Hi, we need a cross junction for our overhead fibre raceway, the piece where two runs meet at right angles above the cabinets in a data hall. It's open on top: installers lay patch cords in from above, and each cord runs straight on or turns off to either side. No cord may be forced tighter than a 40 mm radius. Our ducts are sawn on site, so cords mustn't be able to touch a cut edge, and I'd like no step over 0.5 mm in their path. Don't throttle the run either: keep at least 80% of the duct's cross-section. Filled to the rim, the cords put about 50 N on the junction, and its floor shouldn't sag more than 1 mm.

It has to take our existing duct on all four sides. Inside, that's 120 mm wide at the floor and 100 deep, with 3 mm walls leaning out 1 degree and floor corners of 7.5 mm radius. Four T-slot rails run along the outside, each 25 wide with 2 mm corner radii and standing 14 off the duct: one on each side, centred 75 above the inside floor, and two underneath, 28 either side of centre. M5 T-bolts with hand knobs ride in the rails and come with the duct. One fitter on a ladder should make the joints without tools. We'll also sell a clip-on cover separately, designed to follow your part, so give it somewhere to sit and hook on.

Keep it within 400 x 400 mm in plan, 135 mm high and 1 kg. It must be our yellow, halogen-free and UL 94 V-0, and the whole system goes for UL 2024. We expect to make 20,000 a year. It's a mid-priced product, so cost counts, but not at the expense of damaged fibre. Once installed, it stays put.

# The design

**What the cords and the ducts ask for**

The load is small: 50 N of cords plus 8.7 N of own weight (0.89 kg x 9.81), about 59 N in all. The harder demands are geometric. Cords need a smooth path with a controlled bend, and four sawn ducts must join without showing their ends. I check three cases: the floor under full load, a joint when only two opposite ducts carry the weight, and a knock on an open port during fitting.

**Layout of the crossing**

1. **One piece, with a socket at each port.** Four bolted quarters would need a smaller mould, but would put seams across the floor under the cords. Separate couplers would simplify the body, but each must be bolted to both the duct and the cross: eight bolts a port instead of four, handled on a ladder. Built-in sockets keep it to sixteen bolts, all of which arrive in the ducts' rails.

2. **Curved corner walls, 58 mm radius at the floor.** The walls lean out 1 degree like the duct's, so the radius shrinks with height. Starting at 40 mm would leave about 38 at the rim, which fails. Starting at 58 leaves 56 there, and 55 over the rounded edge. A 4 mm fillet joins floor to wall, so there is no crease for a cord to wedge in.

3. **A 360 mm span.** From the centre to a mouth is 180 mm: 114.5 to the end of the curve, 30.5 of straight wall to the duct's stop, and 35 of socket.

4. **A height set by the duct.** Lug wall 3, rail 14, duct wall 3 and duct depth 100 add up to 120 mm. The rim is then level with the duct's. Only the caps at the ports stand higher, at 123 mm.

**Hiding the sawn edge**

5. **A lapped joint, not a butt joint.** A butt joint with an outer sleeve would keep the full duct section and almost no nominal step. But a saw cut 1 degree out of square opens 2.1 mm across a 120 mm floor (120 x tan 1), enough for a 2 mm cord to drop into. Instead, the trough continues as a tongue inside the duct and covers its last 33.5 mm. At the rim a tongue alone would leave the cut end open from above, where a cord being laid in could touch it. So each port has two rounded caps, one over the end of each of the duct's walls. They reach 10 mm past the stop and join the sleeve on the outside. The 1 mm of play above the duct is too low for a 2 mm cord to slip under. The caps stand 3 mm above the rim, and the cover has to clear them.

6. **What the lap costs.** The channel narrows to 113 mm at the floor and 96.7 deep. Its section is about 114.8 x 96.7 = 11,100 mm², against 121.7 x 100 = 12,170 for the duct, or 91%.

7. **A ramp at the nose.** The tongue thins at 8 degrees to a rounded 0.5 mm nose, so cords ride up instead of meeting a 3 mm end. The step above the duct's floor is 0.3 clearance + 0.3 draft + 0.5 nose = 1.1 mm; at the walls it is 1.3 with the duct centred, and up to 1.9 on one side if the duct takes up the lugs' play of 0.3 + 0.3 draft. Even a knife edge would leave 0.6 at the floor, so a lap with this clearance and draft can't reach 0.5. I chose it in order to cover the cut edge, and the miss stays open until the buyer decides: with a 0.5 mm nose, a 0.5 mm step would leave no play for pushing the duct on.

**Holding the duct by hand**

8. **Gap and lead-in.** The duct's wall enters a U-shaped gap, 4.0 mm wide at the stop and 4.6 at the mouth. That gives 0.5 mm a side at the stop for the upright walls. A 1.2 mm chamfer centres the duct before it reaches the tongue, which starts 1.5 mm behind the mouth.

9. **Lugs round the rails.** Each port has two side lugs and two bottom lugs, with 0.3 mm of play on each side of a rail's width. They key the duct upright. Their 5.5 mm slots open towards the mouth, so bolts already in the rails slide in with the duct. Tightening the knobs clamps lug to rail.

10. **Strength of the lap.** If two opposite ducts carry everything, each takes about 30 N. At the tongue's nose that gives 30 x 33.5 = 1,000 N·mm at the root. The floor strip alone has a section modulus of 113 x 3²/6 = 170 mm³, so the stress is about 6 MPa, against a yield near 55. The root has a 1 mm radius.

**Keeping a thin floor flat**

11. **3 mm walls and a ribbed floor.** Going to 4 mm throughout would exceed the 1 kg limit. The corner walls come closest at the corners of a 147 mm square. Treated as a plate held only there, a bare 3 mm floor sags about 1.4 mm under its share of 50 N (modulus 2,400 MPa). Ribs 1.5 mm thick, 7 deep and 56 apart roughly triple its bending stiffness, which brings the estimate to about 0.5 mm. That is the sag when new: the cords stay for years, and creep to half the modulus would double it to the 1 mm limit. A border rib follows the foot of each corner wall.

12. **Ribs round the ports.** A stop flange closes each socket, a collar rib braces the sleeve halfway along, and a wall rib runs down from the ledge and under the floor. The flange and wall rib are 1 mm thick at the foot, because 0.5 degree of draft on both faces thickens them on the way up. The flange reaches 2.85 mm at the ledge; from a 1.5 mm foot it would reach 3.35, thicker than the wall.

13. **A ledge for the cover.** It sits 14 mm below the rim and is 19 mm wide along the straight walls. Its turned-down edge stiffens the wall. Each corner has a 16 x 11 mm window with a catch bar for a hook.

**Material and moulding**

14. **Halogen-free PC-ABS, V-0, yellow right through.** PVC resists fire but contains chlorine. Plain polycarbonate is harder to fill into a wide, thin part. Colour in the resin needs no paint and can't chip into the channel.

15. **Injection moulding, one cavity.** At about a minute a shot, 20,000 parts take some 330 hours a year, so a second cavity isn't justified.

What the mould asks of the shape:
- The upper half forms the channel, rim, cap tops and ledge tops, so the cable faces lean outward and carry no gate.
- The lower half forms the underside and outer ribs. The halves part at the ledge, and ribs that cross it taper both ways.
- Four slides form the sockets, the insides of the lugs and caps, and the slots, so all of these open and widen towards the mouth.
- The catch windows run through along the mould's opening direction and need no extra slides.
- The gate is under the middle of the floor. The flow path to a port's top corner is about 189 + 97 = 286 mm, or 95 wall thicknesses.
- The sprue's stub is drilled off in a jig. A 2 mm pad takes the drill's 1.8 mm point, so the floor keeps its 3 mm.

**From press to ceiling**

At the factory:
1. Mould, then open with the slides still closed, so that they pull the ribs out of the lower half.
2. Draw the slides and eject.
3. Clip the sprue, drill off the stub, deflash and gauge the ports.

There are no bought parts in the fitting.

On site:
1. Hang the brackets near each port.
2. Saw the ducts and load their T-bolts.
3. Hold the cross in place and push each duct to its stop.
4. Level the run and tighten the knobs.
5. Lay the cords and clip on the cover.

**Check against the brief**

- Bend radius of 40 mm: met round the corner walls, 55 at the rim.
- Cut edges out of reach: met, covered by 33.5 mm in the channel and by 10 mm of cap at the rim.
- Steps up to 0.5 mm: **missed**, nominally 1.1 at the floor and 1.3 at the walls, up to 1.9 with the duct off centre, softened by the ramp and rounded nose; the buyer is to decide.
- 80% of the duct's section: met, 91%.
- Sag up to 1 mm: estimated at 0.5 when new, not shown over years; to be worked out with the resin's creep modulus, the ribs deepened if it passes 1, and to be tested.
- 400 x 400 x 135 mm: met, 360 x 360 x 123 with the caps.
- 1 kg: met, 0.89 kg.
- Existing duct: fits on nominal sizes, with 0.3 to 0.5 mm of play a side; we need the duct's tolerances from the buyer to set against that; ports to be gauged.
- Joints without tools: provided for; the grip of hand-tightened knobs is to be tested, and so is whether one fitter can hold the cross and push the ducts on.
- Cover: seat and catches provided, to be tested with the cover.
- Yellow and halogen-free: specified; the supplier must declare the coloured grade halogen-free.
- V-0 and UL 2024: V-0 grade chosen; its rating at the thin noses and rib feet, and the system, are to be tested. The grade must be listed V-0 down to the noses' 0.5 mm, or they must be thickened.
- 20,000 a year: met at the assumed cycle time.
- Mid-range cost: not costed; resin, moulding and tool are to be priced before release.

Weak spots: 50 N on a tongue's free top corner, before the duct is in, may move it 5 mm at about 32 MPa at its root, an estimate still to be tested. The thin nose fares worse: where it is 1 mm thick, the corner sees about 3 x 50 / 1² = 150 MPa, far past yield, and may break. Before release it needs a thicker nose, which raises the step, or a guard on each port until the duct goes in; the model has neither yet. Faint sink marks may show behind the tops of the port ribs. Removing the cross means sliding all four ducts back 35 mm, which is tolerable for a part that stays put.

Can you live with a rounded step of 1.1 mm at the floor and 1.3 mm at the walls, or up to 1.9 mm where a duct sits off centre? We need your answer before release, since holding to 0.5 mm would mean a different kind of joint, which the model that follows doesn't have.

design.py (build123d, millimetres) builds the pieces and their assembly, and ends with product, the parts list, where each made piece names the folder of its shop programs. Its other words: order: each copy with the way it comes from, and how far; stands: false if it is held, hung or bolted down; mounted: what a wall, door or bench holds; part_of: the larger machine; carries: the load of its use; yearly: how many are made in a year; spec: the ratings, loads, sizes and flows of such a product.

FILE: design.py
"""Horizontal cross for a 120 x 100 fibre raceway: one moulding, with a duct socket at each of its four ports."""
from math import cos, isclose, radians, sqrt, tan

from build123d import *


DUCT_W, DUCT_H, DUCT_WALL = 120, 100, 3  # the width is that of its floor
RAIL_W, RAIL_H = 25, 14
SIDE_RAIL_UP, BOTTOM_RAIL_X = 75, 28  # from the middle of its floor

# Trough
SPAN, WALL = 360, 3
FLOOR_R = 4  # blend of the floor into the walls
BEND_R = 58  # corner walls at the floor, 56 at the rim; fibre cords must keep 40
EDGE_R = 1  # rim, and roots of the ledges, lugs and tongues
ROOT_R = 0.7  # at the roots of ribs
LEAN, DRAFT = 1, 0.5  # degrees: the walls lean, ribs and sockets have draft

# Ledges, each with a window and a catch bar for the hook of a cover that is sold separately
LEDGE_DROP, LEDGE_OUT, LEDGE_R = 14, 80, 28
SKIRT_H = 6
WINDOW_W, WINDOW_L, WINDOW_BACK = 16, 11, 3.5
CATCH_W, CATCH_H = 18, 8.5
LEDGE_T, CATCH_T = 2, 3  # the ledge is hollow behind its skirt and bar

# Sockets: the duct's wall enters between a tongue and a sleeve, and its rails enter the lugs
SOCKET_DEPTH, SOCKET_R = 35, 2  # to the stop, and in the lugs' corners
PLAY, RAIL_PLAY = 0.5, 0.3  # a side, at the stop; the draft adds 0.3 at the mouth
LEAD_IN = 1.2  # chamfer round the mouth
NOSE_BACK = 1.5  # the lead-in centres the duct before it reaches the tongue
NOSE_T, NOSE_R, RAMP = 0.5, 0.2, 8  # the tongue runs out in a ramp of so many degrees, which cords ride up
COLLAR_R, LUG_R, LIP_H = 28, 3, 4
LUG_TRIM = 0.2  # taken off the lugs' faces, flush with the ribs
SLOT_W = 5.5  # ISO 273 medium clearance for the duct's M5 T-bolts
SLOT_L, SLOT_FLARE, SLOT_LEAD = 25, 2, 1

# Caps over the cut ends of the duct's walls
CAP_PLAY, CAP_T = 1, 2  # above the duct's rim; less play than a cord is thick
CAP_IN = 1.2  # outside the channel, so that the rim's rounded edge runs past
CAP_BACK, CAP_FRONT = 142.5, 155  # from the centre: from the stop flange to 10 past the stop

# Ribs round each port, placed from the centre
RIB_TIP = 1  # under the floor; with their draft they stay thinner than the wall up to the ledge
FLANGE_Y, COLLAR_RIB_Y, WALL_RIB_Y = 143.5, 162.5, 128
WALL_RIB_LEAN, WALL_RIB_R = 4, 20  # like the other two it runs on under the floor

# Underside
GRID_T, GRID_H, GRID_PITCH = 1.5, 7, 56  # floor ribs
BORDER_OUT = 51  # from a port's axis to the floor rib that runs along the foot of each corner wall
PAD_D, PAD_H = 10, 2  # gate pad, deeper than the drill's point
DIMPLE_D, DRILL_POINT = 6, 118  # where the sprue's stub is drilled off

MOUTH = SPAN / 2
NOSE = MOUTH - NOSE_BACK
WIDTH = DUCT_W - 2 * (PLAY + WALL)  # the channel, inside the tongues
DUCT_FLOOR = WALL + RAIL_H + DUCT_WALL  # with its rails bolted down in the bottom lugs
RIM = DUCT_FLOOR + DUCT_H
CAP_TOP = RIM + CAP_PLAY + CAP_T
UNDERSIDE = DUCT_FLOOR + RAIL_PLAY
FLOOR = UNDERSIDE + WALL
GATE = UNDERSIDE - PAD_H
LEDGE = RIM - LEDGE_DROP  # the mould parts here
BEND_CENTRE = WIDTH / 2 + BEND_R
GROOVE = WALL + DUCT_WALL + 2 * PLAY  # this and the next three lie so far outside the channel
SLEEVE = GROOVE + WALL
POCKET = GROOVE - PLAY + RAIL_H + RAIL_PLAY
COLLAR = POCKET + WALL
POCKET_W = RAIL_W + 2 * RAIL_PLAY
LUG_W = POCKET_W + 2 * WALL
SIDE_LUG_Z = DUCT_FLOOR + SIDE_RAIL_UP
LUG_TOP = SIDE_LUG_Z + LUG_W / 2
UP, DOWN, INWARD = (0, 0, 1), (0, 0, -1), (0, 1, 0)
ON_BASE = (Align.CENTER, Align.MIN)
STANDING = (Align.CENTER, Align.CENTER, Align.MIN)


def run(height, angle):
    return height * tan(radians(angle))


def half_width(z, out):
    """From a port's axis to the face that lies `out` outside the channel, at height z."""
    return WIDTH / 2 + out / cos(radians(LEAN)) + run(z - DUCT_FLOOR, LEAN)


def reach_of(shape):
    """How far along a port's axis its centre lies."""
    return max(abs(shape.center().X), abs(shape.center().Y))


def sharp_corners(section, below):
    blended = section.edges().filter_by(GeomType.CIRCLE).vertices()
    return [v for v in section.vertices() - blended if v.Y < below]


def tapered(sketch, origin, way, depth, angle=LEAN):
    """The sketch, set at origin and extruded along `way`, narrowing by the angle."""
    with BuildPart() as solid:
        extrude(sketch, depth)
        draft(solid.faces().filter_by(Axis.Z, reverse=True), Plane.XY, angle)
    return Plane(origin, (-1, 0, 0), way) * solid.part


def bar(width, length, x, top, depth, angle=LEAN):
    """A drafted bar that hangs from the height `top`."""
    with BuildSketch() as root:
        Rectangle(width, length)
    return tapered(root.sketch, (x, 0, top), DOWN, depth, angle)


def plan(half, reach, centre=BEND_CENTRE):
    """A cross with arms 2 * half wide, its corners rounded about (centre, centre)."""
    with BuildSketch() as cross:
        Rectangle(2 * reach, 2 * half)
        Rectangle(2 * half, 2 * reach)
        fillet(cross.vertices().sort_by_distance((0, 0))[:4], centre - half)
    return cross.sketch


def trough(out, top, reach):
    """The channel as a solid, grown by `out`."""
    with BuildPart() as solid:
        add(tapered(plan(half_width(top, out), reach), (0, 0, top), DOWN, top - FLOOR + out))
        along_walls = solid.faces().sort_by(Axis.Z)[0].edges().sort_by_distance((0, 0))[:-4]
        fillet(along_walls, FLOOR_R + out)
    return solid.part


def u_section(half, top, bottom, radius, lean=LEAN):
    """A filled U, 2 * half wide at its top."""
    with BuildSketch() as section:
        with Locations((0, bottom)):
            Trapezoid(2 * half, top - bottom, 90 + lean, align=ON_BASE)
        fillet(section.vertices().group_by(Axis.Y)[0], radius)
    return section.sketch


def channel_section(out, top):
    return u_section(half_width(top, out), top, FLOOR - out, FLOOR_R + out)


def flange_section():
    """Outline of the stop flange; the lugs and the collar rib lie flush with it."""
    with BuildSketch() as section:
        add(u_section(half_width(LEDGE, COLLAR), LEDGE, 0, COLLAR_R))
        with Locations((0, LEDGE)):
            Trapezoid(2 * half_width(LEDGE, COLLAR), LEDGE_DROP, 90 - LEAN, align=ON_BASE)
    return section.sketch


def plate(y, foot, top):
    """A plate across the -Y port from which a rib is trimmed: RIB_TIP thick at the height `foot`, drafted both ways from the ledge."""
    thickest = RIB_TIP + 2 * run(LEDGE - foot, DRAFT)
    with BuildPart() as blank:
        with BuildSketch(Plane.YZ):
            with Locations((-y, -WALL)):
                Trapezoid(thickest, LEDGE + WALL, 90 + DRAFT, align=ON_BASE)
            with Locations((-y, LEDGE)):
                Trapezoid(thickest, LEDGE_DROP, 90 - DRAFT, align=ON_BASE)
        extrude(amount=MOUTH, both=True)
        split(bisect_by=Plane.XY.offset(top), keep=Keep.BOTTOM)
    return blank.part


def collar_section():
    """A port's sleeve with its four lugs and its lips, still solid."""
    with BuildSketch() as section:
        with Locations((0, SIDE_LUG_Z - LUG_W / 2)):  # side lugs
            Trapezoid(2 * half_width(LUG_TOP, COLLAR + LUG_TRIM), LUG_W, 90 + LEAN, align=ON_BASE)
        with Locations((-BOTTOM_RAIL_X, -LUG_TRIM), (BOTTOM_RAIL_X, -LUG_TRIM)):  # bottom lugs
            Trapezoid(LUG_W + 2 * run(FLOOR, LEAN), FLOOR, 90 + LEAN, align=ON_BASE)
        feet, _, lug_bottom, lug_top = section.vertices().group_by(Axis.Y)
        fillet(feet + lug_bottom + lug_top, LUG_R)
        add(channel_section(SLEEVE, SIDE_LUG_Z))
        with Locations((0, LUG_TOP)):  # lips
            Trapezoid(2 * half_width(LUG_TOP, SLEEVE), LIP_H, 90 - LEAN, align=ON_BASE)
        fillet(sharp_corners(section, RIM), EDGE_R)
    return section.sketch


def collar():
    """The -Y port's sleeve and lugs, still solid, with their stop flange and collar rib."""
    with BuildPart() as port:
        for side in (Keep.BOTTOM, Keep.TOP):  # of the parting
            with BuildPart():
                extrude(Plane.XZ.offset(FLANGE_Y) * collar_section(), MOUTH - FLANGE_Y)
                add([plate(FLANGE_Y, 0, RIM), plate(COLLAR_RIB_Y, 0, SIDE_LUG_Z)])
                split(bisect_by=Plane.XY.offset(LEDGE), keep=side)
                fillet([e for e in edges() if e.bounding_box().size.Y < WALL and e.is_interior], ROOT_R)
        extrude(Plane.XZ * flange_section(), SPAN, mode=Mode.INTERSECT)
    return port.part


def wall_rib():
    foot = UNDERSIDE - GRID_H
    with BuildPart() as rib:
        add(plate(WALL_RIB_Y, foot, LEDGE - LEDGE_T / 2))
        extrude(Plane.XZ * u_section(LEDGE_OUT, LEDGE, foot, WALL_RIB_R, WALL_RIB_LEAN), SPAN, mode=Mode.INTERSECT)
    return rib.part


def bolt_slot():
    """A round-ended slot along X, open at the origin, with a lead-in."""
    r = SLOT_W / 2
    mouth = r + run(SLOT_L, SLOT_FLARE)
    with BuildSketch() as outline:
        with BuildLine():
            side = Polyline((r - SLOT_L, r), (-SLOT_LEAD, mouth), (0, mouth + SLOT_LEAD), (0, 0))
            mirror(side, Plane.XZ)
            ThreePointArc((r - SLOT_L, r), (-SLOT_L, 0), (r - SLOT_L, -r))
        make_face()
    return outline.sketch


def socket_section(grown):
    """The inside of the sleeve and the lugs, `grown` beyond its size at the stop."""
    with BuildSketch() as section:
        with Locations((0, SIDE_LUG_Z)):
            Rectangle(SPAN, POCKET_W)
        add(channel_section(POCKET, RIM), mode=Mode.INTERSECT)
        with Locations((-BOTTOM_RAIL_X, WALL), (BOTTOM_RAIL_X, WALL)):
            Rectangle(POCKET_W, FLOOR, align=ON_BASE)
        add(channel_section(GROOVE, RIM + WALL))
        fillet(sharp_corners(section, RIM), SOCKET_R)
        offset(amount=grown, kind=Kind.INTERSECTION)
    return section.sketch


def socket():
    """The room that a duct's end, its rails and their bolts take in the -Y port."""
    flare = run(SOCKET_DEPTH, DRAFT)
    mouth = (0, -MOUTH, 0)
    with BuildPart() as room:
        add(tapered(socket_section(flare) - channel_section(WALL - flare, RIM + 2 * WALL), mouth, INWARD, SOCKET_DEPTH, DRAFT))
        fillet(room.faces().sort_by(Axis.Y)[-1].edges().filter_by_position(Axis.Z, 0, RIM), EDGE_R)
        add(tapered(socket_section(flare + LEAD_IN), mouth, INWARD, NOSE_BACK, 45))
        for side in (-1, 1):
            side_lug = Plane((side * half_width(SIDE_LUG_Z, POCKET), -MOUTH, SIDE_LUG_Z), (0, -1, 0), (1, 0, 0))
            bottom_lug = Plane((side * BOTTOM_RAIL_X, -MOUTH, WALL), (0, -1, 0), UP)
            for lug in (side_lug, bottom_lug):
                extrude(lug * bolt_slot(), 2 * WALL, both=True)
    return room.part


def tongue():
    """The -Y port's tongue up to the rim, still solid and with stock for the socket's cut."""
    with BuildPart() as stock:
        extrude(Plane.XZ.offset(FLANGE_Y) * channel_section((WALL + GROOVE) / 2, RIM), MOUTH - FLANGE_Y)
    return stock.part


def cap(side):
    """The rounded cap over the cut end of one of the duct's walls, at the -Y port; it stands on the tongue, the flange and the lip."""
    foot = LUG_TOP + LIP_H / 2  # sunk into the lip
    inner, outer = half_width(foot, CAP_IN), half_width(foot, SLEEVE - PLAY)
    gap_inner, gap_outer = half_width(foot, WALL - PLAY), half_width(RIM, GROOVE + PLAY)
    with BuildSketch() as outline:
        Rectangle(outer - inner, CAP_FRONT - CAP_BACK)
    with BuildSketch() as gap:
        Rectangle(gap_outer - gap_inner, RIM + CAP_PLAY + run(SOCKET_DEPTH, DRAFT) - SIDE_LUG_Z, align=ON_BASE)
    with BuildPart() as hood:
        add(tapered(outline.sketch, (side * (inner + outer) / 2, -(CAP_BACK + CAP_FRONT) / 2, foot), UP, CAP_TOP - foot))
        fillet([e for e in hood.edges() if e.center().Z > foot + EDGE_R], EDGE_R)
        add(tapered(gap.sketch, (side * (gap_inner + gap_outer) / 2, -MOUTH, SIDE_LUG_Z), INWARD, SOCKET_DEPTH + PLAY, DRAFT), mode=Mode.SUBTRACT)
    return hood.part


def ramp():
    """The -Y port's funnel, which thins the tongue from the channel's side to its nose."""
    rise = WALL - run(SOCKET_DEPTH - NOSE_BACK, DRAFT) - NOSE_T
    return tapered(channel_section(rise, RIM + 2 * WALL), (0, -NOSE, 0), INWARD, SOCKET_DEPTH, RAMP)


def floor_ribs():
    """A border along the corner walls, from wall rib to wall rib, and the grid inside it."""
    top = (0, 0, UNDERSIDE)
    outline = tapered(plan(BORDER_OUT, WALL_RIB_Y), top, DOWN, GRID_H)
    with BuildPart() as ribs:
        with PolarLocations(GRID_PITCH / 2, 4):
            add([bar(GRID_T, SPAN, x, UNDERSIDE, GRID_H) for x in (0, GRID_PITCH)])
        add(outline, mode=Mode.INTERSECT)
        add(outline - tapered(plan(BORDER_OUT - GRID_T, MOUTH), top, DOWN, GRID_H, -LEAN))
    return ribs.part


def ledges(reach):
    """The shelf round the four corner walls, hollow behind its skirt, with the windows and catch bars."""
    centre = LEDGE_OUT + LEDGE_R
    window_edge = centre * sqrt(2) - LEDGE_R - WINDOW_BACK  # along the diagonal
    with BuildPart() as shelf:
        add(tapered(plan(LEDGE_OUT, reach, centre), (0, 0, LEDGE), DOWN, SKIRT_H))
        add(tapered(plan(LEDGE_OUT - LEDGE_T, MOUTH, centre), (0, 0, LEDGE - SKIRT_H), UP, SKIRT_H - LEDGE_T), mode=Mode.SUBTRACT)
        with PolarLocations(window_edge, 4, 45):
            add(bar(CATCH_T, CATCH_W, CATCH_T / 2, LEDGE, CATCH_H))
            add(bar(WINDOW_L, WINDOW_W, -WINDOW_L / 2, LEDGE, LEDGE_T, -LEAN), mode=Mode.SUBTRACT)  # wider below, where its steel leaves
    return shelf.part


def make_body(degated=True):
    with BuildPart() as body:
        # Floor and corner walls, still solid, and the ledges with their roots rounded
        add(trough(WALL, LEDGE, COLLAR_RIB_Y))
        add(tapered(plan(half_width(LEDGE, WALL), COLLAR_RIB_Y), (0, 0, LEDGE), UP, LEDGE_DROP, DRAFT))
        walls = body.solid()
        add(ledges(COLLAR_RIB_Y))
        roots = [e for e in body.edges() if e.center().Z > SIDE_LUG_Z and walls.is_inside(e.center()) and e.is_interior]
        fillet(roots, EDGE_R)

        # Ribs and collars, their roots rounded on the trough
        add(floor_ribs())
        with PolarLocations(0, 4):
            add([wall_rib(), collar()])
        fillet([e for e in body.edges() if reach_of(e) < FLANGE_Y and e.center().Z < SIDE_LUG_Z and e.is_interior], ROOT_R)

        # Tongues and sockets
        with PolarLocations(0, 4):
            add(tongue())
            add(socket(), mode=Mode.SUBTRACT)

        # The channel, rounded at the rim, with a ramp and a rounded nose at each port, so that no sharp edge meets a cord
        add(trough(0, RIM + WALL, SPAN), mode=Mode.SUBTRACT)
        fillet(body.edges(Select.NEW).group_by(Axis.Z)[-1], EDGE_R)
        with PolarLocations(0, 4):
            add(ramp(), mode=Mode.SUBTRACT)
        noses = [f for f in body.faces() if isclose(reach_of(f), NOSE)]
        fillet([e for f in noses for e in f.edges() if e.length > WALL], NOSE_R)

        # Caps over the duct's ends, already rounded
        with PolarLocations(0, 4):
            add([cap(-1), cap(1)])

        # Gate pad
        with Locations((0, 0, GATE)):
            Cone(PAD_D / 2, PAD_D / 2 + PAD_H, PAD_H, align=STANDING)
            if degated:
                Cone(DIMPLE_D / 2, 0, run(DIMPLE_D / 2, 90 - DRILL_POINT / 2), align=STANDING, mode=Mode.SUBTRACT)
    return body.part


if __name__ == "__main__":
    assembly = Compound(children=[
        Location() * make_body(),  # Body-1
    ])

product = {
    "name": "Fibre raceway horizontal cross, 120 x 100",
    "yearly": 20000,
    "pieces": {"Body": {"folder": "body", "material": "PC-ABS V0", "finish": "#ffb812 plastic"}},
    "order": [{"put": ["Body-1"]}],
    "part_of": "overhead fibre raceway",
    "stands": False,
    "mounted": ["Body-1"],  # it hangs by its sockets on four ducts, which the room's brackets carry
    "carries": [{"on": ["Body-1"], "newtons": 50}],  # the channel filled to the rim with 2 mm cords
    # It is bolted into the run for good, and is not swapped in service.
    "spec": {
        "size": [SPAN, SPAN, CAP_TOP],
        "grams": 894,
        "mates": [],  # no standard fixes the duct or the cover; the duct's sizes stand at the top
    },
}
